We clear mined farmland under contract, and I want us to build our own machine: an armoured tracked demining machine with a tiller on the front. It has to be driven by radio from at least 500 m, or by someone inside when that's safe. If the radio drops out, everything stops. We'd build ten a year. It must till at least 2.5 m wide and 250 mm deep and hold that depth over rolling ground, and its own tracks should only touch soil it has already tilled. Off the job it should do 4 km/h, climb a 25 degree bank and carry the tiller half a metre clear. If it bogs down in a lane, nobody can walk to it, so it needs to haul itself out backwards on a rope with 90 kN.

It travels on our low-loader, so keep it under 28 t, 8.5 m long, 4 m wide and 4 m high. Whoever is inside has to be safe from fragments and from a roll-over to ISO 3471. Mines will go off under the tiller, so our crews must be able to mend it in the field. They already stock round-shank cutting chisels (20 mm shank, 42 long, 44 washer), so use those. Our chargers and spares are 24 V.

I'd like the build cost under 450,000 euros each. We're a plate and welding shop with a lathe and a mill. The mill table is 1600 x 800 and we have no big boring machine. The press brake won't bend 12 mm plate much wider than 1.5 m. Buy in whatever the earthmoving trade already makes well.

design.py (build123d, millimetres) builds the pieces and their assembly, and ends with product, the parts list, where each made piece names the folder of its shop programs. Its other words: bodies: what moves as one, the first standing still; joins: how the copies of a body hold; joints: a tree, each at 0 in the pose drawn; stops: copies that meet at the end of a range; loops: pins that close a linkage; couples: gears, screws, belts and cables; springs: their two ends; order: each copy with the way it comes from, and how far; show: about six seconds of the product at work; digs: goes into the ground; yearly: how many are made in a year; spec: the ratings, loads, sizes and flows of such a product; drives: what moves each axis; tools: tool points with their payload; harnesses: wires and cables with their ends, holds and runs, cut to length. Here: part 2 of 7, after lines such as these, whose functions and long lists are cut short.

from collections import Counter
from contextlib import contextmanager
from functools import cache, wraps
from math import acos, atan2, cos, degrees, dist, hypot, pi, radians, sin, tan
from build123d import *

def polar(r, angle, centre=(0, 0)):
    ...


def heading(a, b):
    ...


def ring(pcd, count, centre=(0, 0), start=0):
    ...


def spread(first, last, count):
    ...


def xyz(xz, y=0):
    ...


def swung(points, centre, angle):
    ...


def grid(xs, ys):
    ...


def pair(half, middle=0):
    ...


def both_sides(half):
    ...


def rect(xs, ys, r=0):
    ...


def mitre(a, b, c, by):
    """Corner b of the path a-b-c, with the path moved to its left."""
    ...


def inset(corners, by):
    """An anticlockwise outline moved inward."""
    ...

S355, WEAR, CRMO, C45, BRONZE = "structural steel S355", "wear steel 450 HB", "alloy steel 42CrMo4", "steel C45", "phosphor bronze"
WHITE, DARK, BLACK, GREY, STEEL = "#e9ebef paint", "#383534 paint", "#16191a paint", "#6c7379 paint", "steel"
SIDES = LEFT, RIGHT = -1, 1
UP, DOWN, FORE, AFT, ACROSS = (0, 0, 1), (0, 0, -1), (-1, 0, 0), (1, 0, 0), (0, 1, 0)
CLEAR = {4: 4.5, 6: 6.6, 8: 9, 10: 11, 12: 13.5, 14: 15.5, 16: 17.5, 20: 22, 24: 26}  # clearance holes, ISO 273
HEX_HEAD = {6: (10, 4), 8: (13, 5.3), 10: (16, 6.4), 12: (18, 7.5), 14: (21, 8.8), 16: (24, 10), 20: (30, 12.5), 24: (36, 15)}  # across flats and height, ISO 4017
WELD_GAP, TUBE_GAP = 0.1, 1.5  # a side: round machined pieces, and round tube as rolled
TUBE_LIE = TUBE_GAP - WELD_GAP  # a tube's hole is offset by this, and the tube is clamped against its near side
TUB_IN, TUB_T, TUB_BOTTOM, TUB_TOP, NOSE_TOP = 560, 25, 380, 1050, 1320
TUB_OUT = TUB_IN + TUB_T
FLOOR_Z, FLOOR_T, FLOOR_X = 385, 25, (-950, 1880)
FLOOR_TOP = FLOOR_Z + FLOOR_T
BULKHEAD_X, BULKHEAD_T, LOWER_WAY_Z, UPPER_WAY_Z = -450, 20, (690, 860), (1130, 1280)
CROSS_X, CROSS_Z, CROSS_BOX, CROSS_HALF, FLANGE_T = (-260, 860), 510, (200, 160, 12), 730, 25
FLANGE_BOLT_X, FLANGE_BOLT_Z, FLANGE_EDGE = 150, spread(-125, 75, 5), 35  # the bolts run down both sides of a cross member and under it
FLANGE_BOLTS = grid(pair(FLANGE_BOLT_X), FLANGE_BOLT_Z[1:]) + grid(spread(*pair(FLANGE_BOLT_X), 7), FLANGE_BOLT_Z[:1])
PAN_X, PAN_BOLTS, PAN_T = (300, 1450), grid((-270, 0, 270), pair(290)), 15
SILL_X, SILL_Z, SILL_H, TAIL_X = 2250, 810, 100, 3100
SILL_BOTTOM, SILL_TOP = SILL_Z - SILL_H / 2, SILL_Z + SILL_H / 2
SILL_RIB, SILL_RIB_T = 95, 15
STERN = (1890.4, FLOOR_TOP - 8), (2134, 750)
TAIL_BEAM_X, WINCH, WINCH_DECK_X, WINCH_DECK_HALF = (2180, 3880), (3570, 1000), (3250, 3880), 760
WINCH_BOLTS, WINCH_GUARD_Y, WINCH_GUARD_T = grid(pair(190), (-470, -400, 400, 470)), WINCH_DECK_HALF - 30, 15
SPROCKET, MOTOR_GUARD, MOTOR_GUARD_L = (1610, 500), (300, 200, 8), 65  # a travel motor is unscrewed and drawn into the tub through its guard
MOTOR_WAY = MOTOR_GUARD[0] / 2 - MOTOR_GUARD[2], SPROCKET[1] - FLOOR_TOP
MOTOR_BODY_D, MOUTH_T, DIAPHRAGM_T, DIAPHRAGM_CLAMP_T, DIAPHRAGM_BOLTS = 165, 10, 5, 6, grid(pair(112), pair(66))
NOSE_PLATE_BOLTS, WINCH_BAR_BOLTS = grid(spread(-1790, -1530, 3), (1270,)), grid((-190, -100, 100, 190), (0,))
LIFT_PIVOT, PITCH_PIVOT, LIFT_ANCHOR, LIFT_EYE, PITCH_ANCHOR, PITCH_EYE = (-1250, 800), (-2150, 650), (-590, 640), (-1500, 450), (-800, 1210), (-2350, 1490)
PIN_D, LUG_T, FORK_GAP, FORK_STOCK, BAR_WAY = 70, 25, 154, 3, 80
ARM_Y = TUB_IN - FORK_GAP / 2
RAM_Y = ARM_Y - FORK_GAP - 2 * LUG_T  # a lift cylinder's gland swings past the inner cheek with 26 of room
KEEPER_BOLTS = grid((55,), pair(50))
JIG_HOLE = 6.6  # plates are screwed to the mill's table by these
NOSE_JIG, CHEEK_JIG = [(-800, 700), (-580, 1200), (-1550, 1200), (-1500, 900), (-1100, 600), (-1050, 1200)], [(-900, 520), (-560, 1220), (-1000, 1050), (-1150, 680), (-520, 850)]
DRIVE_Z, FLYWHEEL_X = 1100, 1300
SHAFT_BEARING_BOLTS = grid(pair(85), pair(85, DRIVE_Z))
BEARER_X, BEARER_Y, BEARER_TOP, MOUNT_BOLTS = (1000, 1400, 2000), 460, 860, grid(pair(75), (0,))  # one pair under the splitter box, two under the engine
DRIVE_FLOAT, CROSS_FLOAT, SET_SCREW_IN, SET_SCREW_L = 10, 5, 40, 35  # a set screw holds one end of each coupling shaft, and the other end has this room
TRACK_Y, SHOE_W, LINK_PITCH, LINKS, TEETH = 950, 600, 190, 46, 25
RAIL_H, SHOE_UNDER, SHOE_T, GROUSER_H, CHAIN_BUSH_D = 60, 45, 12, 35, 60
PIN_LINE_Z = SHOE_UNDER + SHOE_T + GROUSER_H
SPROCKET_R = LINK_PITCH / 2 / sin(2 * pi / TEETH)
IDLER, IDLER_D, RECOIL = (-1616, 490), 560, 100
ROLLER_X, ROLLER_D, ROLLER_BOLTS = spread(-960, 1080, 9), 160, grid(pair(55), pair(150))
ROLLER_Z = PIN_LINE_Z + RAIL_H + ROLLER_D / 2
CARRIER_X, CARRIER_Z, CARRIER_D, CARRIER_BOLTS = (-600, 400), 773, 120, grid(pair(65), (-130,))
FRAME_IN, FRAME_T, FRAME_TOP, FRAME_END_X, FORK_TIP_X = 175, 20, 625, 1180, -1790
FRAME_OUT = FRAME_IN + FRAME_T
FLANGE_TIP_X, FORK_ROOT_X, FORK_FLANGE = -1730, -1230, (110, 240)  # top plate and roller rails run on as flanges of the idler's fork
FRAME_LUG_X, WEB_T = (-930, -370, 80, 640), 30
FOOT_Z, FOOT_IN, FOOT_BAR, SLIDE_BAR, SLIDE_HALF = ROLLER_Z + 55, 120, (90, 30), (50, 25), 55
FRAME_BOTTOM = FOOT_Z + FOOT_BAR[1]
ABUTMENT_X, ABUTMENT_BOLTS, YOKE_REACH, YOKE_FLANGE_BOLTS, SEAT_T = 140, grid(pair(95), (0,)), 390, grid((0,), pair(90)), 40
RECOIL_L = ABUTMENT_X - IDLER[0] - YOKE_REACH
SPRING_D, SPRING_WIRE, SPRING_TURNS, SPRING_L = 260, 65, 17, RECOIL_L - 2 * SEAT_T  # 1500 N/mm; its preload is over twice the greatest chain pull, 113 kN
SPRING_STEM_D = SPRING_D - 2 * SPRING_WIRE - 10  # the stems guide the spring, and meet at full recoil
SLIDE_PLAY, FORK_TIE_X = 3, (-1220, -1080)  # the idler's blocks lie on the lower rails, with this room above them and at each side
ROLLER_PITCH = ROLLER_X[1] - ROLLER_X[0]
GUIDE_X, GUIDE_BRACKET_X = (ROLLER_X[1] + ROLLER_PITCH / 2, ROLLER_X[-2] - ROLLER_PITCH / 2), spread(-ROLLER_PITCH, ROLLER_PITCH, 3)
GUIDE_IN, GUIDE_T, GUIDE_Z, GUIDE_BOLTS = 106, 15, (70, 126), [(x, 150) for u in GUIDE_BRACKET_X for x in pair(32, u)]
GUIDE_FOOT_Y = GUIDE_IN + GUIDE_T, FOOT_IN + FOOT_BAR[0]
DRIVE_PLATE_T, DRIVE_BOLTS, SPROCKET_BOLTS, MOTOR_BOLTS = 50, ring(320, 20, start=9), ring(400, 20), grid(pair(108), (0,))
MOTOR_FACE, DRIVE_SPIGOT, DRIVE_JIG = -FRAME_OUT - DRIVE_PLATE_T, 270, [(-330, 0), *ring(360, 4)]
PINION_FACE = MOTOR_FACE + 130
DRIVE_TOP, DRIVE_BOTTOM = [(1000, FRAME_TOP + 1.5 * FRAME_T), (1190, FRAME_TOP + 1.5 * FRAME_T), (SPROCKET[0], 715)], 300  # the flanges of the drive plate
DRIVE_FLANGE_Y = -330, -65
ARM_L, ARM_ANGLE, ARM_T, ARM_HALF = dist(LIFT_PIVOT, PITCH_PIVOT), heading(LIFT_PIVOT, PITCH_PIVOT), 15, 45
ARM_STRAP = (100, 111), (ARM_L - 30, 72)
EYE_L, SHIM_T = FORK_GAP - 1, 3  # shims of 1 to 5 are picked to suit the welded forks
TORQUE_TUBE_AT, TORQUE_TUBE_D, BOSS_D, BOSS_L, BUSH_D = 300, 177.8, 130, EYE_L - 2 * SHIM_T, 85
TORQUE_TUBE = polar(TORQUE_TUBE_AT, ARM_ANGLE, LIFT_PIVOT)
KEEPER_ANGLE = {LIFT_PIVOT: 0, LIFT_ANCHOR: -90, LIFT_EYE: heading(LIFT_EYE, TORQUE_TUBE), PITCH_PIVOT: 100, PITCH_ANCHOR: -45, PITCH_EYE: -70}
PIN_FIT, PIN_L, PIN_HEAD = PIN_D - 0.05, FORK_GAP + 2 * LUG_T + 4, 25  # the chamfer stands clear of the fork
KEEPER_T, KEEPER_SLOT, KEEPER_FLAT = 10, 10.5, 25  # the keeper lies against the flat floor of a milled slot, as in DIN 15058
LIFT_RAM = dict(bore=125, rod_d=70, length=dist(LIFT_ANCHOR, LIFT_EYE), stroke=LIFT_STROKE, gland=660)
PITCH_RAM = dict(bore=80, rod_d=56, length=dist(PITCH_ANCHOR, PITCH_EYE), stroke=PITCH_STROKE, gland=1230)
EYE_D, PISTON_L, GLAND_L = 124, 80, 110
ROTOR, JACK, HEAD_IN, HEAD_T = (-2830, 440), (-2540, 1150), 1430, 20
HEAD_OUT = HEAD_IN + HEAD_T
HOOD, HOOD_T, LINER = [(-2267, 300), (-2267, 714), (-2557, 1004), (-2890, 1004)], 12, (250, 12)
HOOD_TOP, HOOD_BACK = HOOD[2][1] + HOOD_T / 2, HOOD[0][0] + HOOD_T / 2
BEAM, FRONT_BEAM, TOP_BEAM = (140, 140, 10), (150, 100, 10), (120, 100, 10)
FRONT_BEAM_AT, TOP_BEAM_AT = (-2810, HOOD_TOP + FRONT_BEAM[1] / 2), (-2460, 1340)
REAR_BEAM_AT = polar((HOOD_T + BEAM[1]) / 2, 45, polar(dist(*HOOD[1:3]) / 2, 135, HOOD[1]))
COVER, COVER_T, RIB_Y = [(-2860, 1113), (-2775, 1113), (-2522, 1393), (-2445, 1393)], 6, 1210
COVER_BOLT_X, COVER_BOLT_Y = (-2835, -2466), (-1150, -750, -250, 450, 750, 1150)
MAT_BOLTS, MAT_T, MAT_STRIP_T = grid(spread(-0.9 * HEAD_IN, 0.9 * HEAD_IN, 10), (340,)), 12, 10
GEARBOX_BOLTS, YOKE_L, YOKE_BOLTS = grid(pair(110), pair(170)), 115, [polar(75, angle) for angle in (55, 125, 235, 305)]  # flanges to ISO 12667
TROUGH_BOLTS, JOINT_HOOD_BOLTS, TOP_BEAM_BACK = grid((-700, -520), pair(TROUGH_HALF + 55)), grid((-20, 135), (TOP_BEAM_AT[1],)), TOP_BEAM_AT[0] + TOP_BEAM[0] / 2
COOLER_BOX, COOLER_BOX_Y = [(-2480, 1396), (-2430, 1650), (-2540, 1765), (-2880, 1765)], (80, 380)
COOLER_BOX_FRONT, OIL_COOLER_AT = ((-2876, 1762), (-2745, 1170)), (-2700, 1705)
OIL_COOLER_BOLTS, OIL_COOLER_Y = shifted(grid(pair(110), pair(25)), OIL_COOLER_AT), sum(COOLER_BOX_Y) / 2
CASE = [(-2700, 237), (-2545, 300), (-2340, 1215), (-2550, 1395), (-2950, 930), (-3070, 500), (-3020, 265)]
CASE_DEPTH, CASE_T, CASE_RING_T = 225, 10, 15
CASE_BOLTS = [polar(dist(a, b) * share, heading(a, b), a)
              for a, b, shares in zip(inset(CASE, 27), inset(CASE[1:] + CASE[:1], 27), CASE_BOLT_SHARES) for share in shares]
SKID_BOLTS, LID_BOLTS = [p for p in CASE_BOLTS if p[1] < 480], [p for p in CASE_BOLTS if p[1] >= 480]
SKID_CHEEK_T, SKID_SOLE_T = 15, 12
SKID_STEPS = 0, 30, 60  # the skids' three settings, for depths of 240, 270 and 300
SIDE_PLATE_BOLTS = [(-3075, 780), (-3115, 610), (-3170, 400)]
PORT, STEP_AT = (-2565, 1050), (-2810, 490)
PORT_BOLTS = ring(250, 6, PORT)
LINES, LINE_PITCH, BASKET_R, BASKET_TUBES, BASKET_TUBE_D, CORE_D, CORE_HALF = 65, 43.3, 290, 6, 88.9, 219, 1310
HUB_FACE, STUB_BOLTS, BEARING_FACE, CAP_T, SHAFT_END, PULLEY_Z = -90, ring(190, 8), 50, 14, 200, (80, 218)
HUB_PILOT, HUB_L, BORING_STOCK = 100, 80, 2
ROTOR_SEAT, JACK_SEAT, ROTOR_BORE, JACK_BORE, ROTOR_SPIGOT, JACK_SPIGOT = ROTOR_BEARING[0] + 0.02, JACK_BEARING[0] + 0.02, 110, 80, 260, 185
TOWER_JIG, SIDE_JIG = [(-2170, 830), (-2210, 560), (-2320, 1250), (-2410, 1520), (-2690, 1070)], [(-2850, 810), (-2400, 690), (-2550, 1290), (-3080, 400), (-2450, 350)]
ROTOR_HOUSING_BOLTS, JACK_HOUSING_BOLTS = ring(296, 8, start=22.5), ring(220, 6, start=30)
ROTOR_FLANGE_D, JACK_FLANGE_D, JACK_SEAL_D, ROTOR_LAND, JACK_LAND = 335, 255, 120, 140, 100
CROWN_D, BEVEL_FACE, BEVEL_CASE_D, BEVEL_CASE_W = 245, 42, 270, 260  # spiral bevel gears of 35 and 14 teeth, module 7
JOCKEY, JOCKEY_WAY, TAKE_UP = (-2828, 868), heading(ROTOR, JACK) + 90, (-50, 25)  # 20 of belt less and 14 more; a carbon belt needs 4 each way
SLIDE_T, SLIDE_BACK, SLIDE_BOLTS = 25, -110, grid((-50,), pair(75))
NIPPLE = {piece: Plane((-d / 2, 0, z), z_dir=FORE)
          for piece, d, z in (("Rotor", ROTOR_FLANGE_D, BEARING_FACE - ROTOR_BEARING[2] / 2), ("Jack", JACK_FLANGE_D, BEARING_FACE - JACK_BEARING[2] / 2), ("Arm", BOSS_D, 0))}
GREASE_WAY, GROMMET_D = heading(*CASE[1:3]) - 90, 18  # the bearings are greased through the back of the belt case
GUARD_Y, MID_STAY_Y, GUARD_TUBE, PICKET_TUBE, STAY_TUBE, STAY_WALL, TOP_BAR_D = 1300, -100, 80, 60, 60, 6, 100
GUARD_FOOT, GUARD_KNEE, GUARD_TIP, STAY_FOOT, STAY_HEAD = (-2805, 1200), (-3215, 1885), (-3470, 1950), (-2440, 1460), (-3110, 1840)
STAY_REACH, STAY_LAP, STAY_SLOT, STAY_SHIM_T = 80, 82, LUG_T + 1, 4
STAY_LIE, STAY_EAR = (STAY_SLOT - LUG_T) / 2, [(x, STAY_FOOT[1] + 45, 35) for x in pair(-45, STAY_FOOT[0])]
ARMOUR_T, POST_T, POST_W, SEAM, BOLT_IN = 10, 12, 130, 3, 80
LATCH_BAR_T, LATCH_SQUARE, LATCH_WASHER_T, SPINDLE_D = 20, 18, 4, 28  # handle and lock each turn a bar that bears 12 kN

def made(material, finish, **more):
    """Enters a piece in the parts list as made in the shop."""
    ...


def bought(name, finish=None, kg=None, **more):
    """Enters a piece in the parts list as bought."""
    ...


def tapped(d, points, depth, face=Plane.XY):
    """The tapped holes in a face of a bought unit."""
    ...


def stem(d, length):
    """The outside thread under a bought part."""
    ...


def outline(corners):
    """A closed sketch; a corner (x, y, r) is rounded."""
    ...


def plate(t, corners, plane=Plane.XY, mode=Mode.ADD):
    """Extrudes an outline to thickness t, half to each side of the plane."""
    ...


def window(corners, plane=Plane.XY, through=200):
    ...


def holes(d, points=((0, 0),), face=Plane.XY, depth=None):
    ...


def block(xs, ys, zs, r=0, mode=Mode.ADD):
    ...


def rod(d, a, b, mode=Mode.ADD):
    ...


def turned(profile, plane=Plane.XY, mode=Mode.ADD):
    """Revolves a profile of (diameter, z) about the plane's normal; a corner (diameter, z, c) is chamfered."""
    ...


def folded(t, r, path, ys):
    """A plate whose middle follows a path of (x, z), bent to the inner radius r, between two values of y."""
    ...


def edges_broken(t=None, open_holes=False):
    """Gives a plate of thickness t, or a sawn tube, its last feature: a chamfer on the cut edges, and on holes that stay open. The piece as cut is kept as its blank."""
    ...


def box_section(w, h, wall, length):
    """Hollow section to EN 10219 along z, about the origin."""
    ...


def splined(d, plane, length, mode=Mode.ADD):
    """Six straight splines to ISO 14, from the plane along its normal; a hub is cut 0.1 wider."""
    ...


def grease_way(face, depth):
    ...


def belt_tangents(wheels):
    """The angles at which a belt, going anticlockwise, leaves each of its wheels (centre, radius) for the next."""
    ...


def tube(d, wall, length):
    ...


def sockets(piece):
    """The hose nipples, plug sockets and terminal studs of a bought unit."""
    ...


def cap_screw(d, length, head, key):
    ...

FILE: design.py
def hex_nut(d, height):
    with BuildPart() as p:
        plate(height, ring(HEX_HEAD[d][0] / cos(pi / 6), 6), Plane.XY.offset(height / 2))
        holes(d)
    return p.part


@bought("ISO4032 M12")
def make_nut_m12():
    return hex_nut(12, 10.8)


@bought("ISO4032 M24")
def make_nut_m24():
    return hex_nut(24, 21.5)


def washer(bore, d, t):
    with BuildPart() as p:
        turned([(bore, 0), (d, 0), (d, t), (bore, t)])
    return p.part


@bought("spacer washer 4.3 x 9 x 2", "zinc steel")
def make_spacer_m4():
    return washer(4.3, 9, 2)


@bought("heavy washer DIN 6340, 10.5 x 28 x 4", "zinc steel")
def make_washer_m10():
    return washer(10.5, 28, LATCH_WASHER_T)


@bought("ISO7089 M16")
def make_washer_m16():
    return washer(17, 30, 3)


@bought("ISO7089 M24")
def make_washer_m24():
    return washer(25, 44, STAY_SHIM_T)


@bought("wedge lock washer pair DIN 25201, 21.4 x 30.7 x 3.4", "zinc steel")
def make_lock_washer_m20():
    return washer(21.4, 30.7, 3.4)


def grease_nipple(pipe=0):
    with BuildPart() as p:
        turned([(0, -5.5 - pipe), (8, -5.5 - pipe), (8, 0), (4.8, 3), (4.8, 6), (6.5, 7), (6.5, 9.5, 1.2), (0, 9.5)], Plane.XY.offset(pipe))
        plate(3, ring(12.7 if pipe else 10.4, 6), Plane.XY.offset(pipe + 1.5))
        if pipe:
            rod(10, (0, 0, 0), (0, 0, pipe))
    return p.part


@bought("grease nipple DIN 71412 A, M8", "zinc steel", threads=stem(8, 5.5))
def make_grease_nipple():
    return grease_nipple()


@bought("grease nipple DIN 71412 A, M8, on an extension of 150", "zinc steel", threads=stem(8, 5.5))
def make_rotor_nipple():
    return grease_nipple(150)


@bought("grease nipple DIN 71412 A, M8, on an extension of 60", "zinc steel", threads=stem(8, 5.5))
def make_jack_nipple():
    return grease_nipple(60)


@bought("ISO4026 M10x35")
def make_set_screw_m10x35():
    with BuildPart() as p:
        turned([(0, -SET_SCREW_L), (10, -SET_SCREW_L, 1.5), (10, 0), (0, 0)])
        window(ring(5 / cos(pi / 6), 6), through=12)
    return p.part


@bought("ISO4762 M20x60")
def make_screw_m20x60():
    return cap_screw(20, 60, head=30, key=17)


@bought("ISO4762 M16x40")
def make_screw_m16x40():
    return cap_screw(16, 40, head=24, key=14)


@bought("ISO4762 M4x8")
def make_screw_m4x8():
    return cap_screw(4, 8, head=7, key=3)


# ---- Main frame ----
def keeper_holes(*pivots):
    return [p for pivot in pivots for p in swung(KEEPER_BOLTS, pivot, KEEPER_ANGLE[pivot])]


@made(S355, DARK)
@edges_broken(FLOOR_T)
def make_tub_floor():
    with BuildPart() as p:
        plate(FLOOR_T, rect(FLOOR_X, pair(TUB_IN)))
        for x in PAN_X:
            window(rect(pair(230, x), pair(240), 60))
            holes(16, [(x + u, v) for u, v in PAN_BOLTS])
    return p.part


@made(WEAR, DARK)
@edges_broken(PAN_T)
def make_belly_pan():
    with BuildPart() as p:
        plate(PAN_T, rect(pair(310), pair(330), 40))
        holes(CLEAR[16], PAN_BOLTS)
        holes(30)  # drain
    return p.part


@made(S355, DARK)
@edges_broken(TUB_T)
def make_tub_wall():
    w, h, wall = CROSS_BOX
    with BuildPart() as p:
        plate(TUB_T, [(BULKHEAD_X, TUB_BOTTOM), (1930, TUB_BOTTOM), (2150, 660, 60), (2520, 660), (2520, SILL_BOTTOM), (SILL_X - SILL_H, SILL_BOTTOM),
                      (SILL_X - SILL_H, TUB_TOP), (BULKHEAD_X, TUB_TOP)])
        for x in CROSS_X:
            window(rect(pair(w / 2 + TUBE_GAP, x), pair(h / 2 + TUBE_GAP, CROSS_Z - TUBE_LIE), 2 * wall + TUBE_GAP))
        window(rect(*map(pair, MOTOR_WAY, SPROCKET), 30))
    return p.part


@made(S355, DARK)
@edges_broken(TUB_T)
def make_nose_cheek():
    with BuildPart() as p:
        plate(TUB_T, [(BULKHEAD_X, TUB_BOTTOM), (-1150, TUB_BOTTOM, 60), (-1420, 720, 200), (-1900, 1050, 30), (-1900, 1220, 30), (-1820, NOSE_TOP, 30), (BULKHEAD_X, NOSE_TOP)])
        holes(PIN_D, [LIFT_PIVOT, PITCH_ANCHOR])
        holes(JIG_HOLE, NOSE_JIG)
        holes(12, NOSE_PLATE_BOLTS)
        window(rect((-1850, -1640), (1100, 1180), 30))  # lashing eye
    return p.part


@made(S355, DARK)
@edges_broken(ARMOUR_T)
def make_nose_plate():
    with BuildPart() as p:
        plate(ARMOUR_T, [(-1480, NOSE_TOP), (-1815, NOSE_TOP, 20), (-1850, 1280, 20), (-1805, 1235, 20), (-1515, 1235, 20), (-1480, 1280, 20)])
        holes(CLEAR[12], NOSE_PLATE_BOLTS)
    return p.part


@made(S355, DARK)
@edges_broken(LUG_T)
def make_inner_cheek():
    with BuildPart() as p:
        plate(LUG_T, [(BULKHEAD_X, FLOOR_TOP), (FLOOR_X[0], FLOOR_TOP), (-1375, 770, 90), (-900, 1305, 80), (BULKHEAD_X, 1305)])
        holes(PIN_D, [LIFT_PIVOT, PITCH_ANCHOR])
        holes(BAR_WAY, [LIFT_ANCHOR])  # for the boring bar and the pin's end
        holes(12, keeper_holes(LIFT_PIVOT, PITCH_ANCHOR))
        holes(JIG_HOLE, CHEEK_JIG)
    return p.part


@made(S355, DARK)
def make_anchor_lug():
    with BuildPart() as p:
        plate(LUG_T, [(BULKHEAD_X, FLOOR_TOP), (-690, FLOOR_TOP), (-690, 730, 80), (BULKHEAD_X, 800)])
        holes(PIN_D, [LIFT_ANCHOR])
        holes(12, keeper_holes(LIFT_ANCHOR))
    return p.part


@made(S355, DARK)
@edges_broken(BULKHEAD_T)
def make_front_bulkhead():
    with BuildPart() as p:
        plate(BULKHEAD_T, rect(pair(TUB_IN), (FLOOR_TOP, NOSE_TOP)))
        holes(110, [(0, DRIVE_Z)])
        holes(16, SHAFT_BEARING_BOLTS)
        for s in SIDES:  # ways for hoses and cables
            window(rect(pair(65, s * RAM_Y), LOWER_WAY_Z, 20))
            window(rect(pair(60, s * ARM_Y), UPPER_WAY_Z, 10))
    return p.part


@made(S355, DARK)
@edges_broken(FLOOR_T)
def make_stern_plate():
    with BuildPart() as p:
        plate(FLOOR_T, rect((0, dist(*STERN)), pair(TUB_IN)))
    return p.part


@made(S355, DARK)
def make_cross_member():
    with BuildPart() as p:
        box_section(*CROSS_BOX, 2 * CROSS_HALF)
    return p.part


@made(S355, DARK)
@edges_broken(FLANGE_T)
def make_cross_flange():
    with BuildPart() as p:
        plate(FLANGE_T, rect(pair(FLANGE_BOLT_X + FLANGE_EDGE), (FLANGE_BOLT_Z[0] - FLANGE_EDGE, FLANGE_BOLT_Z[-1] + FLANGE_EDGE), 15))
        holes(CLEAR[20], FLANGE_BOLTS)
        holes(40)  # vent
    return p.part


@made(S355, DARK)
def make_motor_guard():
    with BuildPart() as p:
        box_section(*MOTOR_GUARD, MOTOR_GUARD_L)
    return p.part


def motor_flange(room=0):
    corners = inset([(-155, 0), (0, -100), (155, 0), (0, 100)], -room)
    return [(*corner, r + room) for corner, r in zip(corners, (30, 80, 30, 80))]


@made(S355, DARK)
@edges_broken(MOUTH_T)
def make_motor_guard_mouth():
    w, h, wall = MOTOR_GUARD
    with BuildPart() as p:
        plate(MOUTH_T, rect(pair(w / 2 + wall), pair(h / 2 + wall), 3 * wall))
        window(motor_flange(room=2))
        holes(8, DIAPHRAGM_BOLTS)
    return p.part


@made("rubber NBR", "black rubber")
def make_motor_diaphragm():
    with BuildPart() as p:
        plate(DIAPHRAGM_T, rect(*[pair(half - 0.5) for half in MOTOR_WAY], 30))
        holes(MOTOR_BODY_D - 1)
        holes(CLEAR[8], DIAPHRAGM_BOLTS)
    return p.part


@made(S355, DARK)
def make_diaphragm_clamp():
    with BuildPart() as p:
        plate(DIAPHRAGM_CLAMP_T, rect((40, MOTOR_WAY[0] - 8), pair(MOTOR_WAY[1] - 3)))
        holes(MOTOR_BODY_D + 10)
        fillet(p.edges().filter_by(Axis.Z).group_by(Axis.X)[-1], 24)
        holes(CLEAR[8], DIAPHRAGM_BOLTS[2:])
    return p.part


@made(S355, DARK)
@edges_broken()
def make_main_sill():
    with BuildPart() as p:
        box_section(2 * SILL_H, SILL_H, 8, 2460)
    return p.part


@made(S355, DARK)
@edges_broken()
def make_tail_sill():
    with BuildPart() as p:
        box_section(2 * SILL_H, SILL_H, 8, 2020)
    return p.part


@made(S355, DARK)
def make_side_sill():
    with BuildPart() as p:
        box_section(SILL_H, SILL_H, 6, TAIL_X - SILL_X - 2 * SILL_H)
    return p.part


@made(S355, DARK)
@edges_broken()
def make_tail_beam():
    with BuildPart() as p:
        box_section(2 * SILL_H, SILL_H, 12, TAIL_BEAM_X[1] - TAIL_BEAM_X[0])
    return p.part


@made(S355, DARK)
@edges_broken(FLOOR_T)
def make_winch_deck():
    with BuildPart() as p:
        plate(FLOOR_T, rect(WINCH_DECK_X, pair(WINCH_DECK_HALF), 20))
        holes(20, [(WINCH[0] + u, v) for u, v in WINCH_BOLTS])
    return p.part


@made(S355, DARK)
@edges_broken(WINCH_GUARD_T)
def make_winch_guard():
    foot = SILL_BOTTOM + FLOOR_T - WINCH[1]
    with BuildPart() as p:
        plate(WINCH_GUARD_T, [(-265, foot), (265, foot), (275, 40, 20), (0, 90, 400), (-275, 40, 20)])
        holes(60)
        holes(30, [(0, -130)])
        holes(10, WINCH_BAR_BOLTS)
    return p.part


@made(S355, DARK)
@edges_broken(ARMOUR_T)
def make_winch_guard_bar():
    with BuildPart() as p:
        plate(ARMOUR_T, rect(pair(220), pair(20), 15))
        Cylinder(55, ARMOUR_T)
        holes(60)
        holes(CLEAR[10], WINCH_BAR_BOLTS)
    return p.part


@made(S355, DARK)
def make_lashing_lug():
    with BuildPart() as p:
        plate(FRAME_T, [(-45, 0), (45, 0), (45, 85, 30), (-45, 85, 30)])
        holes(36, [(0, 45)])
    return p.part


@made(S355, DARK)
def make_engine_bearer():
    with BuildPart() as p:
        plate(FLOOR_T, [(-110, TUB_IN - BEARER_Y), (-110, -70, 20), (110, -70, 20), (110, TUB_IN - BEARER_Y)])
        holes(16, MOUNT_BOLTS)
    return p.part


@made(S355, DARK)
def make_gusset():
    leg, nose = 150, 25
    with BuildPart() as p:
        plate(15, [(nose, 0), (leg, 0), (leg, nose), (nose, leg), (0, leg), (0, nose)])
    return p.part


@made(S355, DARK)
def make_sill_rib():
    nose = 20
    with BuildPart() as p:
        plate(SILL_RIB_T, [(nose, 0), (SILL_RIB, 0), (SILL_RIB, nose), (nose, SILL_RIB), (0, SILL_RIB), (0, nose)])
    return p.part


# ---- Track units ----
def track_wall():
    plate(FRAME_T, [(FRAME_END_X, FRAME_BOTTOM), (FRAME_END_X, FRAME_TOP), (FORK_TIP_X, FRAME_TOP, 20), (FORK_TIP_X, FRAME_BOTTOM, 50)])


@made(S355, DARK)
@edges_broken(FRAME_T, open_holes=True)
def make_outer_track_wall():
    with BuildPart() as p:
        track_wall()
        window(rect(pair(60, ABUTMENT_X + 120), pair(45, IDLER[1]), 30))  # reaches the grease valve
        holes(140, [IDLER])
    return p.part


@made(S355, DARK)
def make_inner_track_wall():
    with BuildPart() as p:
        track_wall()
        holes(20, [(x + u, CROSS_Z + v) for x in CROSS_X for u, v in FLANGE_BOLTS])
    return p.part


@made(S355, DARK)
@edges_broken(FRAME_T)
def make_track_frame_top():
    edge, (inner, outer) = FRAME_OUT - 8, FORK_FLANGE
    half = [(FRAME_END_X, edge, 0), (-800, edge, 200), (-1050, outer, 200), (FLANGE_TIP_X, outer, 40), (FLANGE_TIP_X, inner, 20), (FORK_ROOT_X, inner, 40)]
    with BuildPart() as p:
        plate(FRAME_T, half + [(x, -y, r) for x, y, r in half[::-1]])
        holes(16, [(x + u, v) for x in CARRIER_X for u, v in CARRIER_BOLTS])
    return p.part


@made(S355, DARK)
@edges_broken(FOOT_BAR[1])
def make_roller_rail():
    with BuildPart() as p:
        plate(FOOT_BAR[1], rect((FLANGE_TIP_X, FRAME_END_X), (FOOT_IN, FOOT_IN + FOOT_BAR[0])))
        holes(16, [(x + u, v) for x in ROLLER_X for u, v in ROLLER_BOLTS if v > 0])
        holes(16, [(x + u, v) for x in GUIDE_X for u, v in GUIDE_BOLTS])
    return p.part


@made(WEAR, DARK)
@edges_broken(GUIDE_T)
def make_chain_guide():
    """Its ends flare away from the chain, which lies at z = 0."""
    knee = ROLLER_PITCH + 30, GUIDE_IN + GUIDE_T / 2
    with BuildPart() as p:
        folded(GUIDE_T, 65, both_sides([knee, polar(120, 15, knee)]), pair((GUIDE_Z[1] - GUIDE_Z[0]) / 2))
    return p.part


@made(S355, DARK)
def make_guide_bracket():
    (inner, outer), top = GUIDE_FOOT_Y, FOOT_Z - FRAME_T
    with BuildPart() as p:
        plate(FRAME_T, [(inner, GUIDE_Z[0]), (inner + 25, GUIDE_Z[0], 15), (outer, 215, 40), (outer, top), (inner, top)])
    return p.part


@made(S355, DARK)
def make_guide_foot():
    with BuildPart() as p:
        plate(FRAME_T, rect(pair(49), GUIDE_FOOT_Y, 8))
        holes(CLEAR[16], GUIDE_BOLTS)
    return p.part


@made(S355, DARK)
def make_fork_tie():  # closes the frame's box behind the idler, so that the fork keeps its width
    with BuildPart() as p:
        plate(FRAME_T, rect(FORK_TIE_X, pair(FRAME_IN)))
    return p.part


@made(S355, DARK)
def make_idler_rail():
    with BuildPart() as p:
        Box(400, *SLIDE_BAR)
    return p.part


@made(S355, DARK)
@edges_broken(WEB_T)
def make_track_bulkhead():
    with BuildPart() as p:
        plate(WEB_T, rect(pair(FRAME_IN), (-145, FRAME_TOP - IDLER[1])))
        holes(CLEAR[16], ABUTMENT_BOLTS)
        holes(110)
    return p.part


@made(S355, DARK)
@edges_broken(DRIVE_PLATE_T)
def make_drive_plate():
    front, knee = 1070, mitre(*DRIVE_TOP, -FRAME_T / 2)[0]
    heel = polar(635, heading(*DRIVE_TOP[1:]), knee)
    notch = FRAME_END_X + 2, FRAME_BOTTOM + 2  # clears the roller rail
    corners = [(front, notch[1], 0), (*notch, 0), (notch[0], DRIVE_BOTTOM, 0), (heel[0], DRIVE_BOTTOM, 190), (*heel, 180), (*knee, 0), (front, knee[1], 0)]
    with BuildPart() as p:
        plate(DRIVE_PLATE_T, [(x - SPROCKET[0], z - SPROCKET[1], r) for x, z, r in corners])
        holes(DRIVE_SPIGOT)  # spigot of the hub gearbox, H8
        holes(JIG_HOLE, DRIVE_JIG)
        holes(CLEAR[20], DRIVE_BOLTS)
    return p.part


@made(S355, DARK)
def make_upper_drive_flange():
    with BuildPart() as p:
        folded(FRAME_T, 40, DRIVE_TOP, pair((DRIVE_FLANGE_Y[1] - DRIVE_FLANGE_Y[0]) / 2))
    return p.part


@made(S355, DARK)
@edges_broken(FRAME_T)
def make_lower_drive_flange():
    inner, outer = DRIVE_FLANGE_Y
    with BuildPart() as p:
        plate(FRAME_T, [(FRAME_END_X, inner, 60), (SPROCKET[0], inner, 60), (SPROCKET[0], outer, 60), (FRAME_END_X, outer)])
    return p.part


HUB_GEARBOX = "planetary track drive gearbox 60:1, 50 kNm, with taper rollers, face seal and spring brake"


@bought(HUB_GEARBOX, DARK, 95, threads=tapped(20, DRIVE_BOLTS, -40, Plane.XY.offset(-FRAME_OUT)) + tapped(16, MOTOR_BOLTS, -30, Plane.XY.offset(MOTOR_FACE)))
def make_final_drive_spindle():
    with BuildPart() as p:
        turned([(160, MOTOR_FACE), (269.9, MOTOR_FACE, 1), (269.9, -FRAME_OUT), (370, -FRAME_OUT, 2), (370, -122), (220, -122), (220, 60), (90.1, 60), (90.1, 19.8), (70.1, 19.8), (70.1, PINION_FACE), (160, PINION_FACE)])
        holes(20, DRIVE_BOLTS, Plane.XY.offset(-FRAME_OUT), 40)
        holes(16, MOTOR_BOLTS, Plane.XY.offset(MOTOR_FACE), 30)
    return p.part


@bought(HUB_GEARBOX, DARK, 135, threads=tapped(20, SPROCKET_BOLTS, 35, Plane.XY.offset(-15)))
def make_final_drive_drum():
    with BuildPart() as p:
        turned([(220.1, -121.8), (370, -121.8), (370, -50), (445, -50, 2), (445, -15, 2), (349.9, -15), (349.9, 200, 6), (260, 200), (240, 225), (90, 225), (90, 235, 2),
                (0, 235), (0, 60.2), (220.1, 60.2)])
        holes(20, SPROCKET_BOLTS)
        for x, y in ring(305, 12):  # screws of the cover; the small cover in its middle frees the pinion for towing
            rod(20, (x, y, 200), (x, y, 210))
    return p.part


@bought(HUB_GEARBOX, STEEL, 3)
def make_final_drive_pinion():
    with BuildPart() as p:
        turned([(0, PINION_FACE), (70, PINION_FACE), (70, 20), (90, 20), (90, 60), (0, 60)])
        splined(45, Plane.XY.offset(PINION_FACE), 50, Mode.SUBTRACT)
    return p.part


TRAVEL_MOTOR = "plug-in hydraulic piston motor 125 cc, 420 bar, with speed pickup"


@bought(TRAVEL_MOTOR, STEEL, 8)
def make_travel_motor_shaft():
    with BuildPart() as p:
        turned([(0, -70), (110, -70), (110, 20), (45, 20), (45, 129), (0, 129)])
        splined(45, Plane.XY.offset(129), 49)
    return p.part


@bought(TRAVEL_MOTOR, GREY, 28)
def make_travel_motor():
    with BuildPart() as p:
        turned([(0, 125), (120, 125), (159.9, 40), (159.9, 0), (MOTOR_BODY_D, 0), (MOTOR_BODY_D, -70), (150, -85), (0, -85)])
        plate(20, motor_flange(), Plane.XY.offset(-10))
        block(pair(70), pair(60), (-130, -85), 20)  # port plate
        block(pair(26), pair(26), (-262, -130), 4)  # its elbow block turns both ports forward, SAE 1 inch
        turned([(0, -70.2), (110.2, -70.2), (110.2, 20.2), (45.1, 20.2), (45.1, 125), (0, 125)], mode=Mode.SUBTRACT)
        holes(CLEAR[16], MOTOR_BOLTS)
        sockets("Travel motor")
    return p.part


@bought("forged sprocket ring, 25 teeth for 190 pitch", DARK, 85, material=C45)
def make_sprocket():
    seat, flare = CHAIN_BUSH_D / 2 + 0.2, 28
    with BuildPart() as p:
        turned([(350, -15, 1), (600, -15), (650, -30), (795, -30, 4), (795, 30, 4), (650, 30), (600, 15), (350, 15, 1)])
        root = (-seat / sin(radians(flare)), 0)
        with BuildSketch():
            with PolarLocations(SPROCKET_R, TEETH):
                add(outline([(*root, seat), polar(110, -flare, root), polar(110, flare, root)]))
        extrude(amount=30, both=True, mode=Mode.SUBTRACT)
        holes(CLEAR[20], SPROCKET_BOLTS)
    return p.part


BOTTOM_ROLLER, TOP_ROLLER, IDLER_GROUP = "oil-filled track roller 160", "oil-filled carrier roller 120 on its stand", "oil-filled idler 560 with slide blocks and yoke"


@bought(BOTTOM_ROLLER, DARK, 14)
def make_roller_shaft():
    with BuildPart() as p:
        rod(60, (0, -175, 0), (0, 175, 0))
        for s in SIDES:
            plate(62, [(-75, 55), (-75, 25), (-36, 25), (-36, -40, 30), (36, -40, 30), (36, 25), (75, 25), (75, 55)], Plane.XZ.offset(s * 146))
        holes(CLEAR[16], ROLLER_BOLTS)
    return p.part


@bought(BOTTOM_ROLLER, DARK, 24)
def make_roller_shell():
    half = [(60.1, 114.8), (195, 114.8), (195, 102), (ROLLER_D, 94), (ROLLER_D, 38), (130, 28)]
    with BuildPart() as p:
        turned(half + [(d, -z) for d, z in half[::-1]], Plane.XZ)
    return p.part


@bought(TOP_ROLLER, DARK, 11)
def make_carrier_stand():
    foot = FRAME_TOP + FRAME_T - CARRIER_Z
    with BuildPart() as p:
        plate(70, [(-90, foot), (90, foot), (90, foot + 20), (40, foot + 20), (40, 40, 35), (-40, 40, 35), (-40, foot + 20), (-90, foot + 20)], Plane.XZ.offset(130))
        rod(50, (0, -95, 0), (0, 70, 0))
        holes(CLEAR[16], CARRIER_BOLTS)
    return p.part


@bought(TOP_ROLLER, DARK, 13)
def make_carrier_shell():
    with BuildPart() as p:
        turned([(0, -100), (CARRIER_D, -100, 6), (CARRIER_D, -40), (145, -32), (145, 32), (CARRIER_D, 40), (CARRIER_D, 94.8), (50.1, 94.8), (50.1, -70.2), (0, -70.2)], Plane.XZ)
    return p.part


@bought(IDLER_GROUP, DARK, 130)
def make_idler_wheel():
    half = [(80.1, 101.8), (170, 101.8), (190, 45), (480, 45), (500, 92), (IDLER_D, 92), (IDLER_D, 41), (605, 35)]
    with BuildPart() as p:
        turned(half + [(d, -z) for d, z in half[::-1]], Plane.XZ)
    return p.part


@bought(IDLER_GROUP, DARK, 82)
def make_idler_yoke():
    with BuildPart() as p:
        rod(80, (0, -150, 0), (0, 150, 0))
        for s in SIDES:
            block(pair(110), (s * 102, s * (FRAME_IN - SLIDE_PLAY)), (-SLIDE_HALF, SLIDE_HALF - SLIDE_PLAY))
            block((110, 330), (s * 102, s * 150), pair(40))
        block((330, 370), pair(150), pair(50))
        rod(SPRING_D, (370, 0, 0), (YOKE_REACH, 0, 0))
        holes(CLEAR[16], YOKE_FLANGE_BOLTS, Plane.YZ)
    return p.part


RECOIL_UNIT = "track recoil unit: grease adjuster with coil spring caged at 230 kN, stroke 100"


@bought(RECOIL_UNIT, DARK, 84, threads=tapped(16, YOKE_FLANGE_BOLTS, -30))
def make_track_adjuster():
    """Grease cylinder and tie rod; the fill valve stands on the nut."""
    nut = RECOIL_L + 60
    with BuildPart() as p:
        turned([(0, 0), (SPRING_D, 0), (SPRING_D, SEAT_T), (SPRING_STEM_D, SEAT_T), (SPRING_STEM_D, RECOIL_L / 2 - RECOIL, 3), (56, RECOIL_L / 2 - RECOIL), (56, RECOIL_L), (100, RECOIL_L), (100, nut, 4),
                (20, nut), (20, nut + 40), (0, nut + 40)])
        holes(16, YOKE_FLANGE_BOLTS, depth=30)
    return p.part


@bought(RECOIL_UNIT, DARK, 60, threads=tapped(16, ABUTMENT_BOLTS, 30, Plane.XY.offset(RECOIL_L)))
def make_recoil_seat():
    seat = RECOIL_L - SEAT_T
    with BuildPart() as p:
        turned([(56.1, RECOIL_L / 2), (SPRING_STEM_D, RECOIL_L / 2, 3), (SPRING_STEM_D, seat), (SPRING_D, seat), (SPRING_D, RECOIL_L), (56.1, RECOIL_L)])
        holes(16, ABUTMENT_BOLTS, Plane.XY.offset(RECOIL_L), 30)
    return p.part


@bought(RECOIL_UNIT, BLACK, 270, material="spring steel")
def make_recoil_spring():
    pitch = SPRING_L / SPRING_TURNS
    with BuildPart() as p:
        with BuildLine():
            turns = [Helix(pitch, pitch, (SPRING_D - SPRING_WIRE) / 2, (0, 0, SEAT_T + k * pitch)) for k in range(SPRING_TURNS)]
        with BuildSketch(Plane(turns[0] @ 0, z_dir=turns[0] % 0)):
            Circle(SPRING_WIRE / 2)
        sweep(is_frenet=True)
        block(pair(SPRING_D), pair(SPRING_D), (SEAT_T, SEAT_T + SPRING_L), mode=Mode.INTERSECT)  # ground ends
    return p.part


def chain_pins():
    """The pins of a chain that is drawn taut round sprocket, top rollers, idler and bottom rollers; the master link closes it on top."""
    wheels = [(SPROCKET, SPROCKET_R), *[((x, CARRIER_Z), CARRIER_D / 2 + RAIL_H) for x in CARRIER_X[::-1]], (IDLER, hypot(IDLER_D / 2 + RAIL_H, LINK_PITCH / 2)),
              *[((x, ROLLER_Z), ROLLER_D / 2 + RAIL_H) for x in (ROLLER_X[0], ROLLER_X[-1])], (SPROCKET, SPROCKET_R)]
    leaves = belt_tangents(wheels)
    line = [polar(r, angle, centre) for (centre, r), on, off in zip(wheels, [0] + leaves, leaves + [360]) for angle in spread(on, off, 200)]

    def walk(path, count):
        pins = path[:1]
        for a, b in zip(path, path[1:]):
            while len(pins) <= count and dist(pins[-1], b) >= LINK_PITCH:
                along, aside = polar(dist(a, pins[-1]), heading(a, pins[-1]) - heading(a, b))
                pins.append(polar(along + (LINK_PITCH ** 2 - aside ** 2) ** 0.5, heading(a, b), a))
        return pins
    return walk(line, 8) + walk(line[::-1], LINKS - 9)[:0:-1]

def track_section(link_y):
    """Two links, a bush and a bolted shoe, along x from the bush; -y is the ground side."""
    face = -SHOE_UNDER - SHOE_T
    with BuildPart() as p:
        plate(SHOE_W, [(4, -SHOE_UNDER), (4, face), (28, face), (36, -PIN_LINE_Z), (52, -PIN_LINE_Z), (60, face), (LINK_PITCH - 4, face), (LINK_PITCH - 4, -SHOE_UNDER)])
        for s in SIDES:
            plate(36, [(-40, -20), (20, -SHOE_UNDER), (LINK_PITCH - 20, -SHOE_UNDER), (LINK_PITCH + 40, -20), (LINK_PITCH + 40, 25), (LINK_PITCH + 5, RAIL_H), (-5, RAIL_H), (-40, 25)],
                  Plane.XY.offset(s * link_y))
            for x in (90, 150):
                rod(30, (x, face, s * 70), (x, face - 13, s * 70))
        Cylinder(CHAIN_BUSH_D / 2, 2 * link_y)
    return p.part


@bought("track chain, 46 links of 190 pitch with 600 grouser shoes", "#4a4441 paint", 1450, material=C45)
def make_track():  # links, bushes and shoes as one closed loop
    pins, sections = chain_pins(), (track_section(63), track_section(73))
    with BuildPart() as p:
        add([Pos(*a) * Rot(0, 0, heading(a, b)) * sections[k % 2] for k, (a, b) in enumerate(zip(pins, pins[1:] + pins[:1]))])
        holes(IDLER_D, [IDLER])  # the rails bed on the treads
        holes(ROLLER_D, grid((ROLLER_X[0], ROLLER_X[-1]), (ROLLER_Z,)))
        holes(CARRIER_D, grid(CARRIER_X, (CARRIER_Z,)))
    return p.part


# ---- Lift frame, pins and cylinders ----
@made(S355, DARK)
@edges_broken(ARM_T)
def make_arm_plate():
    with BuildPart() as p:
        plate(ARM_T, [(-95, -95, 80), (100, -125, 150), (ARM_L + 92, -85, 75), (ARM_L + 92, 85, 75), (100, 125, 150), (-95, 95, 80)])
        holes(BOSS_D + 2 * WELD_GAP, [(0, 0), (ARM_L, 0)])
        holes(TORQUE_TUBE_D + 2 * TUBE_GAP, [(TORQUE_TUBE_AT + TUBE_LIE, 0)])
    return p.part


@made(S355, DARK)
def make_arm_strap():
    with BuildPart() as p:
        plate(12, rect((0, dist(*ARM_STRAP)), pair(ARM_HALF)))
    return p.part


@made(S355, DARK)
def make_torque_tube():
    with BuildPart() as p:
        tube(TORQUE_TUBE_D, 32, 2 * (TUB_IN - 7))
    return p.part


@made(S355, DARK)
@edges_broken(LUG_T)
def make_ram_lug():
    reach = dist(TORQUE_TUBE, LIFT_EYE)
    with BuildPart() as p:
        plate(LUG_T, [(-80, -72, 65), (reach + 120, -135, 115), (reach + 120, 135, 115), (-80, 72, 65)])
        holes(PIN_D)
        holes(TORQUE_TUBE_D + 2 * TUBE_GAP, [(reach - TUBE_LIE, 0)])
        holes(12, KEEPER_BOLTS)
    return p.part


def arm_boss(stock=0):
    """It is welded in with stock in its bore, and the bosses are then bored in line."""
    bore, half = BUSH_D - 2 * stock, BOSS_L / 2
    with BuildPart() as p:
        turned([(bore, -half, 1 + stock), (BOSS_D, -half, 2), (BOSS_D, half, 2), (bore, half, 1 + stock)])
        grease_way(NIPPLE["Arm"], (BOSS_D - bore) / 2)
    return p.part


@made(S355, DARK)
def make_arm_boss():
    return arm_boss()


@bought("hardened pin shim 71 x 120 x 3", STEEL, 0.17)
def make_pivot_shim():
    return washer(PIN_D + 1, 120, SHIM_T)


@made(BRONZE, "bronze")
def make_pivot_bush():
    bore, outside, half = PIN_D + 0.25, BUSH_D + 0.08, BOSS_L / 2 - 1.5  # pressing closes the bore by 0.08
    with BuildPart() as p:
        turned([(bore, -half, 1), (outside, -half, 1), (outside, half, 1), (bore, half, 1)])
        holes(7, face=NIPPLE["Arm"], depth=BOSS_D / 2)
    return p.part


@made(CRMO, STEEL)
def make_pivot_pin():
    with BuildPart() as p:
        turned([(0, -PIN_HEAD), (PIN_FIT, -PIN_HEAD, 2), (PIN_FIT, PIN_L, 3), (0, PIN_L)])
        block((KEEPER_FLAT, PIN_D), pair(PIN_D), (-KEEPER_SLOT, 0), mode=Mode.SUBTRACT)
    return p.part


@made(S355, DARK)
def make_pin_keeper():
    with BuildPart() as p:
        plate(KEEPER_T, rect((KEEPER_FLAT, 76), pair(71), 8))
        holes(CLEAR[12], KEEPER_BOLTS)
    return p.part


def ram_eye(z):
    rod(EYE_D, (0, -45, z), (0, 45, z))
    rod(95, (0, -EYE_L / 2, z), (0, EYE_L / 2, z))  # spherical bearing between spacers
    holes(PIN_D + 0.05, [(0, z)], Plane.XZ)


def ram_barrel(piece, bore, rod_d, length, stroke, gland):
    """The valve stands on +x, and a steel pipe leads from it to the rod end."""
    top, outside = gland - GLAND_L, bore + 21
    bottom = top - PISTON_L - stroke[1] + stroke[0]
    with BuildPart() as p:
        turned([(0, 45), (80, 45), (80, 85), (outside, 95), (outside, top), (outside + 6, top), (outside + 6, gland, 4), (rod_d + 0.1, gland), (rod_d + 0.1, top),
                (bore, top), (bore, bottom), (0, bottom)])
        ram_eye(0)
        block((bore / 2 + 2, bore / 2 + 60), pair(52), (190, 270))
        rod(16, (bore / 2 + 25, 0, 270), (bore / 2 + 25, 0, top - 30))
        block((bore / 2 + 4, bore / 2 + 40), pair(16), (top - 40, top - 5))
        sockets(piece)
    return p.part


def ram_rod(bore, rod_d, length, stroke, gland):
    crown = gland - GLAND_L - stroke[1]
    with BuildPart() as p:
        turned([(0, crown - PISTON_L), (bore - 0.1, crown - PISTON_L), (bore - 0.1, crown), (rod_d, crown), (rod_d, length - 45), (0, length - 45)])
        ram_eye(length)
    return p.part


LIFT_CYLINDER = "hydraulic cylinder 125/70 x 270, 250 bar, with hose-burst valve and stroke transducer"
PITCH_CYLINDER = "hydraulic cylinder 80/56 x 380, 250 bar, with load-holding valve and stroke transducer"


@bought(LIFT_CYLINDER, DARK, 48)
def make_lift_barrel():
    return ram_barrel("Lift barrel", **LIFT_RAM)


@bought(LIFT_CYLINDER, "chrome", 29)
def make_lift_rod():
    return ram_rod(**LIFT_RAM)


@bought(PITCH_CYLINDER, WHITE, 45)
def make_pitch_barrel():
    return ram_barrel("Pitch barrel", **PITCH_RAM)


@bought(PITCH_CYLINDER, "chrome", 25)
def make_pitch_rod():
    return ram_rod(**PITCH_RAM)


# ---- Head frame ----
@made(S355, WHITE, inside=DARK)
@edges_broken(HOOD_T)
def make_hood():  # in two halves, as the brake bends no more
    with BuildPart() as p:
        folded(HOOD_T, 36, HOOD, pair(HEAD_IN / 2))
        holes(10, [(y - HEAD_IN / 2, z) for y, z in MAT_BOLTS if y > 0], Plane.YZ.offset(HOOD_BACK), HOOD_T)
    return p.part


@made(WEAR, "#453b36 paint")
@edges_broken(LINER[1])
def make_hood_liner():
    with BuildPart() as p:
        plate(LINER[1], rect((0, LINER[0]), pair(HEAD_IN - 20)))
    return p.part


@made(S355, WHITE)
def make_front_beam():
    with BuildPart() as p:
        box_section(*FRONT_BEAM, 2 * HEAD_IN)
        holes(10, grid((COVER_BOLT_X[0] - FRONT_BEAM_AT[0],), COVER_BOLT_Y), Plane((0, FRONT_BEAM[1] / 2, 0), AFT, ACROSS), 2 * FRONT_BEAM[2])
    return p.part


@made(S355, WHITE)
def make_top_beam():
    with BuildPart() as p:
        box_section(*TOP_BEAM, 2 * HEAD_IN)
        holes(10, grid((COVER_BOLT_X[1] - TOP_BEAM_AT[0],), COVER_BOLT_Y), Plane((0, TOP_BEAM[1] / 2, 0), AFT, ACROSS), 2 * TOP_BEAM[2])
        holes(10, JOINT_HOOD_BOLTS, Plane((TOP_BEAM[0] / 2, -TOP_BEAM_AT[1], 0), DOWN, AFT), 2 * TOP_BEAM[2])
    return p.part


@made(S355, WHITE)
def make_rear_beam():
    with BuildPart() as p:
        box_section(*BEAM, 2 * HEAD_IN)
    return p.part


def hood_cuts():
    """Fits an upright plate over hood, beams and cross shaft."""
    knees = [mitre(*HOOD[k:k + 3], -HOOD_T / 2)[0] for k in (0, 1)]
    beam = ring(BEAM[0] * 2 ** 0.5, 4, REAR_BEAM_AT, -90)
    window([(HOOD_BACK, 0), knees[0], *beam, knees[1], (-3000, HOOD_TOP), (-3000, 0)])
    window(rect(pair(TOP_BEAM[0] / 2 + TUBE_GAP, TOP_BEAM_AT[0]), pair(TOP_BEAM[1] / 2 + TUBE_GAP, TOP_BEAM_AT[1] + TUBE_LIE), 20))
    holes(170, [JACK])


@made(S355, WHITE)
@edges_broken(LUG_T)
def make_hitch_tower():
    front = FRONT_BEAM_AT[0] + FRONT_BEAM[0] / 2
    with BuildPart() as p:
        plate(LUG_T, [(-2300, 510), (-2060, 560, 80), (-2060, 750, 100), (-2190, 1010, 300), (-2262, 1575, 80), (-2438, 1575, 80), (-2438, 1340), (-2580, 1315), (front, 1130), (front, 850)])
        hood_cuts()
        holes(PIN_D, [PITCH_PIVOT, PITCH_EYE])
        holes(JIG_HOLE, TOWER_JIG)
        holes(12, keeper_holes(PITCH_PIVOT, PITCH_EYE))
    return p.part


@made(S355, WHITE)
@edges_broken(LUG_T)
def make_hood_rib():
    front = FRONT_BEAM_AT[0] + FRONT_BEAM[0] / 2
    with BuildPart() as p:
        plate(LUG_T, [(-2290, 900), (-2290, 1250), (-2370, 1400), *STAY_EAR, (-2560, 1370), (-2700, 1250), (-2850, 1250, 40), (-2850, 1155, 30), (front, 1115), (front, 850)])
        hood_cuts()
        holes(24, [GUARD_FOOT])
        holes(CLEAR[24], [STAY_FOOT])
    return p.part


@made(S355, WHITE)
def make_stay_cheek():
    top = TOP_BEAM_AT[1] + TOP_BEAM[1] / 2
    with BuildPart() as p:
        plate(LUG_T, [(-2495, top), (TOP_BEAM_BACK, top), (TOP_BEAM_BACK, 1320), (-2370, 1320), (-2370, 1400), *STAY_EAR])
        holes(CLEAR[24], [STAY_FOOT])
    return p.part


@made(S355, WHITE)
@edges_broken(COVER_T)
def make_hood_shoulder():
    with BuildPart() as p:
        plate(COVER_T, rect((0, dist(*COVER[1:3])), (RIB_Y + LUG_T, HEAD_IN)))
    return p.part


@made(S355, WHITE)
@edges_broken(COVER_T)
def make_hood_back():
    half = (HEAD_IN - TUB_OUT) / 2
    with BuildPart() as p:
        folded(COVER_T, 12, [(-2286, 950), (-2286, 1253), (-2356, 1385)], pair(half))
    return p.part


@made(S355, WHITE)
@edges_broken(COVER_T)
def make_shaft_cover():
    with BuildPart() as p:
        folded(COVER_T, 12, COVER, pair(RIB_Y - 12))
        holes(CLEAR[10], grid(COVER_BOLT_X, COVER_BOLT_Y))
        window(rect((-2498, TOP_BEAM_BACK), pair(58, MID_STAY_Y), 8), Plane.XY.offset(COVER[-1][1]))  # round the mid stay's fork
        holes(150, [(190, OIL_COOLER_Y)], Plane(sloping(*COVER[1:3])), COVER_T)
    return p.part


@made(S355, WHITE)
@edges_broken(COVER_T)
def make_cooler_box_cheek():
    slope = [mitre(*COVER[k:k + 3], COVER_T / 2)[0] for k in (0, 1)]
    with BuildPart() as p:
        plate(COVER_T, [polar(40, heading(*slope), slope[0]), slope[1], (-2470, slope[1][1]), (-2420, 1653, 20), (-2536, 1775, 20), (-2890, 1775, 10)])
        holes(CLEAR[10], OIL_COOLER_BOLTS)
    return p.part


@made(S355, WHITE)
@edges_broken(COVER_T)
def make_cooler_box_roof():
    with BuildPart() as p:
        folded(COVER_T, 12, [polar(2, heading(*COOLER_BOX[:2]), COOLER_BOX[0]), *COOLER_BOX[1:]], COOLER_BOX_Y)
        for side, places in ((COOLER_BOX[:2], spread(35, 210, 6)), (COOLER_BOX[2:], spread(50, 290, 8))):  # air comes in at the back and leaves on top
            for u in places:
                window(rect(pair(11, u), pair(125, OIL_COOLER_Y), 10), Plane(sloping(*side)), 2 * COVER_T)
    return p.part


@made(S355, WHITE)
@edges_broken(COVER_T)
def make_cooler_box_front():
    with BuildPart() as p:
        plate(COVER_T, rect((1, dist(*COOLER_BOX_FRONT)), COOLER_BOX_Y))
        for x in spread(380, 540, 5):
            window(rect(pair(6, x), pair(100, OIL_COOLER_Y), 5))
    return p.part


@bought("air-blast gear oil cooler 110 W/K, with guarded fan 24 V 100 W and thermostat", "aluminium", 11,
        threads=[hole for s, y in zip(SIDES, COOLER_BOX_Y) for hole in tapped(10, OIL_COOLER_BOLTS, -20 * s, Plane.XZ.offset(-y))])
def make_gear_oil_cooler():  # sheds the bevel box's 6 kW at 55 K over the air
    (x, z), (left, right) = OIL_COOLER_AT, COOLER_BOX_Y
    fan = Plane((x, OIL_COOLER_Y, z - 50))
    with BuildPart() as p:
        block(pair(140, x), COOLER_BOX_Y, pair(50, z))
        for gap in spread(*pair(90, x), 10):
            block(pair(7, gap), (left + 30, right - 30), pair(50, z), mode=Mode.SUBTRACT)
        turned([(250, 0), (260, 0), (260, -60), (250, -60)], fan)
        turned([(0, -10), (100, -10), (100, -90, 6), (0, -90)], fan)
        for k in range(7):
            plate(3, rect((45, 127), pair(22)), Plane(fan.location * Pos(0, 0, -35) * Rot(0, 0, k * 360 / 7) * Rot(35, 0, 0)))
        for y in COOLER_BOX_Y:
            holes(10, OIL_COOLER_BOLTS, Plane.XZ.offset(-y), 20)
        sockets("Gear oil cooler")
    return p.part


@made(S355, WHITE)
def make_gearbox_pad():
    with BuildPart() as p:
        plate(20, rect((-170, 135), pair(205), 10))
        window(rect((-80, 200), pair(BEVEL_CASE_W / 2 + 8), 15))
        holes(16, GEARBOX_BOLTS)
    return p.part


@made(S355, WHITE)
@edges_broken(HEAD_T)
def make_head_side():
    with BuildPart() as p:
        plate(HEAD_T, [(-2700, 235, 100), (-2245, 285, 20), (-2170, 530, 60), (-2170, 750, 60), (-2270, 1260, 60), (-2400, 1435, 40), (-2550, 1425, 40), (-2905, 1115, 40),
                       (-2975, 915, 30), (-3100, 820, 40), (-3225, 380, 40), (-3120, 272, 40)])
        holes(ROTOR_SPIGOT, [ROTOR])
        holes(JACK_SPIGOT, [JACK])
        holes(JIG_HOLE, SIDE_JIG)
        holes(16, swung(ROTOR_HOUSING_BOLTS, ROTOR, GREASE_WAY) + SIDE_PLATE_BOLTS)
        holes(16, swung(SLIDE_BOLTS, JOCKEY, JOCKEY_WAY))
        holes(12, swung(JACK_HOUSING_BOLTS, JACK, GREASE_WAY))
    return p.part


@made(WEAR, GREY)
@edges_broken(CASE_T)
def make_side_wear_plate():
    with BuildPart() as p:
        plate(CASE_T, [(-2990, 895, 10), (-3095, 815, 40), (-3218, 382, 40), (-3135, 295, 10), (-3135, 520, 20), (-3070, 580, 20)])
        holes(CLEAR[16], SIDE_PLATE_BOLTS)
    return p.part


def case_back(axis, y=0):
    """The outer face of the belt case's rear wall, behind a shaft."""
    a, b = inset(CASE, CASE_T / 2)[1:3]
    along = polar(dist(a, axis), heading(a, axis) - heading(a, b))[0]
    return Plane(xyz(polar(along, heading(a, b), a), y), ACROSS, xyz(polar(1, GREASE_WAY)))


def case_wall(first, last, axis, kind):
    """The belt case's wall round the corners from first to last, out to the middles of the sides beyond them. Its holes take a grease pipe and a breather."""
    corners = (inset(CASE, CASE_T) * 2)[first - 1:last + 2]
    ends = [polar(dist(a, b) / 2, heading(a, b), a) for a, b in (corners[:2], corners[-2:])]
    with BuildPart() as p:
        folded(CASE_T, 25, [ends[0], *corners[1:-1], ends[1]], pair(CASE_DEPTH / 2))
        holes(GROMMET_D, grid(pair(CASE_DEPTH / 2 - NIPPLE[kind].origin.Z), (0,)), case_back(axis), 2 * CASE_T)
    return p.part


@bought("grommet 10 x 18", "black rubber", 0.005, material="rubber EPDM")
def make_pipe_grommet():
    with BuildPart() as p:
        turned([(10, -CASE_T), (GROMMET_D, -CASE_T, 1), (GROMMET_D, 0), (26, 0), (26, 3, 1), (10, 3)])
    return p.part


@bought("push-in breather 18 with dust filter", "black rubber", 0.02, material="rubber EPDM")
def make_case_breather():
    with BuildPart() as p:
        turned([(12, -CASE_T), (GROMMET_D, -CASE_T, 1), (GROMMET_D, 0), (32, 0), (32, 16, 3), (0, 16), (0, 12), (12, 12)])
        holes(6, [(0, 6)], Plane.XZ)
    return p.part


@made(S355, WHITE)
@edges_broken(CASE_T)
def make_upper_case_wall():
    return case_wall(2, 4, JACK, "Jack")


@made(S355, GREY)
@edges_broken(CASE_T)
def make_lower_case_wall():
    return case_wall(5, 8, ROTOR, "Rotor")


@made(S355, WHITE)
@edges_broken(CASE_RING_T)
def make_case_ring():
    with BuildPart() as p:
        plate(CASE_RING_T, [(*c, 40) for c in CASE])
        window([(*c, 20) for c in inset(CASE, 42)])
        holes(ROTOR_FLANGE_D + 13, [ROTOR])  # housings, pulleys and belt pass through
        holes(JACK_FLANGE_D + 45, [JACK])
        holes(12, CASE_BOLTS)
    return p.part


@made(WEAR, WHITE)
@edges_broken(CASE_T)
def make_case_lid():
    with BuildPart() as p:
        plate(CASE_T, [(*c, 40) for c in CASE])
        holes(CLEAR[12], CASE_BOLTS)
        holes(200, [PORT])
        holes(10, PORT_BOLTS)
    return p.part


@made(WEAR, WHITE)
def make_port_cover():
    with BuildPart() as p:
        Cylinder(145, CASE_T)
        holes(CLEAR[10], [(x - PORT[0], z - PORT[1]) for x, z in PORT_BOLTS])
    return p.part


@made(S355, WHITE)
def make_case_step():
    with BuildPart() as p:
        folded(COVER_T, 10, [(-65, 0), (-65, 60), (65, 60), (65, 0)], pair(30))
    return p.part


@made(WEAR, "#c9a24a paint")
@edges_broken(SKID_CHEEK_T, open_holes=True)
def make_skid_cheek():
    with BuildPart() as p:
        plate(SKID_CHEEK_T, [(-2695, 160, 80), (-2420, 228, 30), (-2405, 580, 20), (-2490, 540, 20), (-2700, 305, 80), (-2850, 345, 80), (-3050, 530, 20), (-3125, 480, 20), (-3090, 195, 60)])
        holes(CLEAR[12], [(x, z - rise) for x, z in SKID_BOLTS for rise in SKID_STEPS])
    return p.part


@made(WEAR, "#6b5646 paint")
@edges_broken(SKID_SOLE_T)
def make_skid_sole():
    with BuildPart() as p:
        folded(SKID_SOLE_T, 50, [(-3105, 450), (-3075, 202), (-2696, 169), (-2440, 233)], pair(120))
    return p.part


@made("rubber NR", "black rubber")
def make_debris_mat():
    with BuildPart() as p:
        plate(MAT_T, rect(pair(HEAD_IN - 20), (60, 370)))
        holes(12, MAT_BOLTS)
    return p.part


@made(S355, WHITE)
@edges_broken(MAT_STRIP_T)
def make_mat_strip():
    with BuildPart() as p:
        plate(MAT_STRIP_T, rect(pair(HEAD_IN - 20), pair(30, MAT_BOLTS[0][1])))
        holes(CLEAR[10], MAT_BOLTS)
    return p.part


# ---- Rotor ----
@made(S355, "#51463f paint")
def make_rotor_core():
    with BuildPart() as p:
        tube(CORE_D, 20, 2 * CORE_HALF)
    return p.part


def rotor_hub(stock=0):
    """It is welded on with stock on its face and in its pilot; both hubs are then faced and bored in line."""
    back, face, bore = CORE_HALF - HEAD_OUT, HUB_FACE + stock, HUB_PILOT - 2 * stock
    with BuildPart() as p:
        turned([(bore, HUB_FACE - HUB_L, 1 + stock), (170, HUB_FACE - HUB_L, 2), (170, back), (240, back, 2), (240, face, 1 + stock), (bore, face, 1 + 2 * stock)])
        holes(20, STUB_BOLTS, Plane.XY.offset(HUB_FACE), 38)
    return p.part


@made(S355, "#51463f paint")
def make_rotor_hub():
    return rotor_hub()
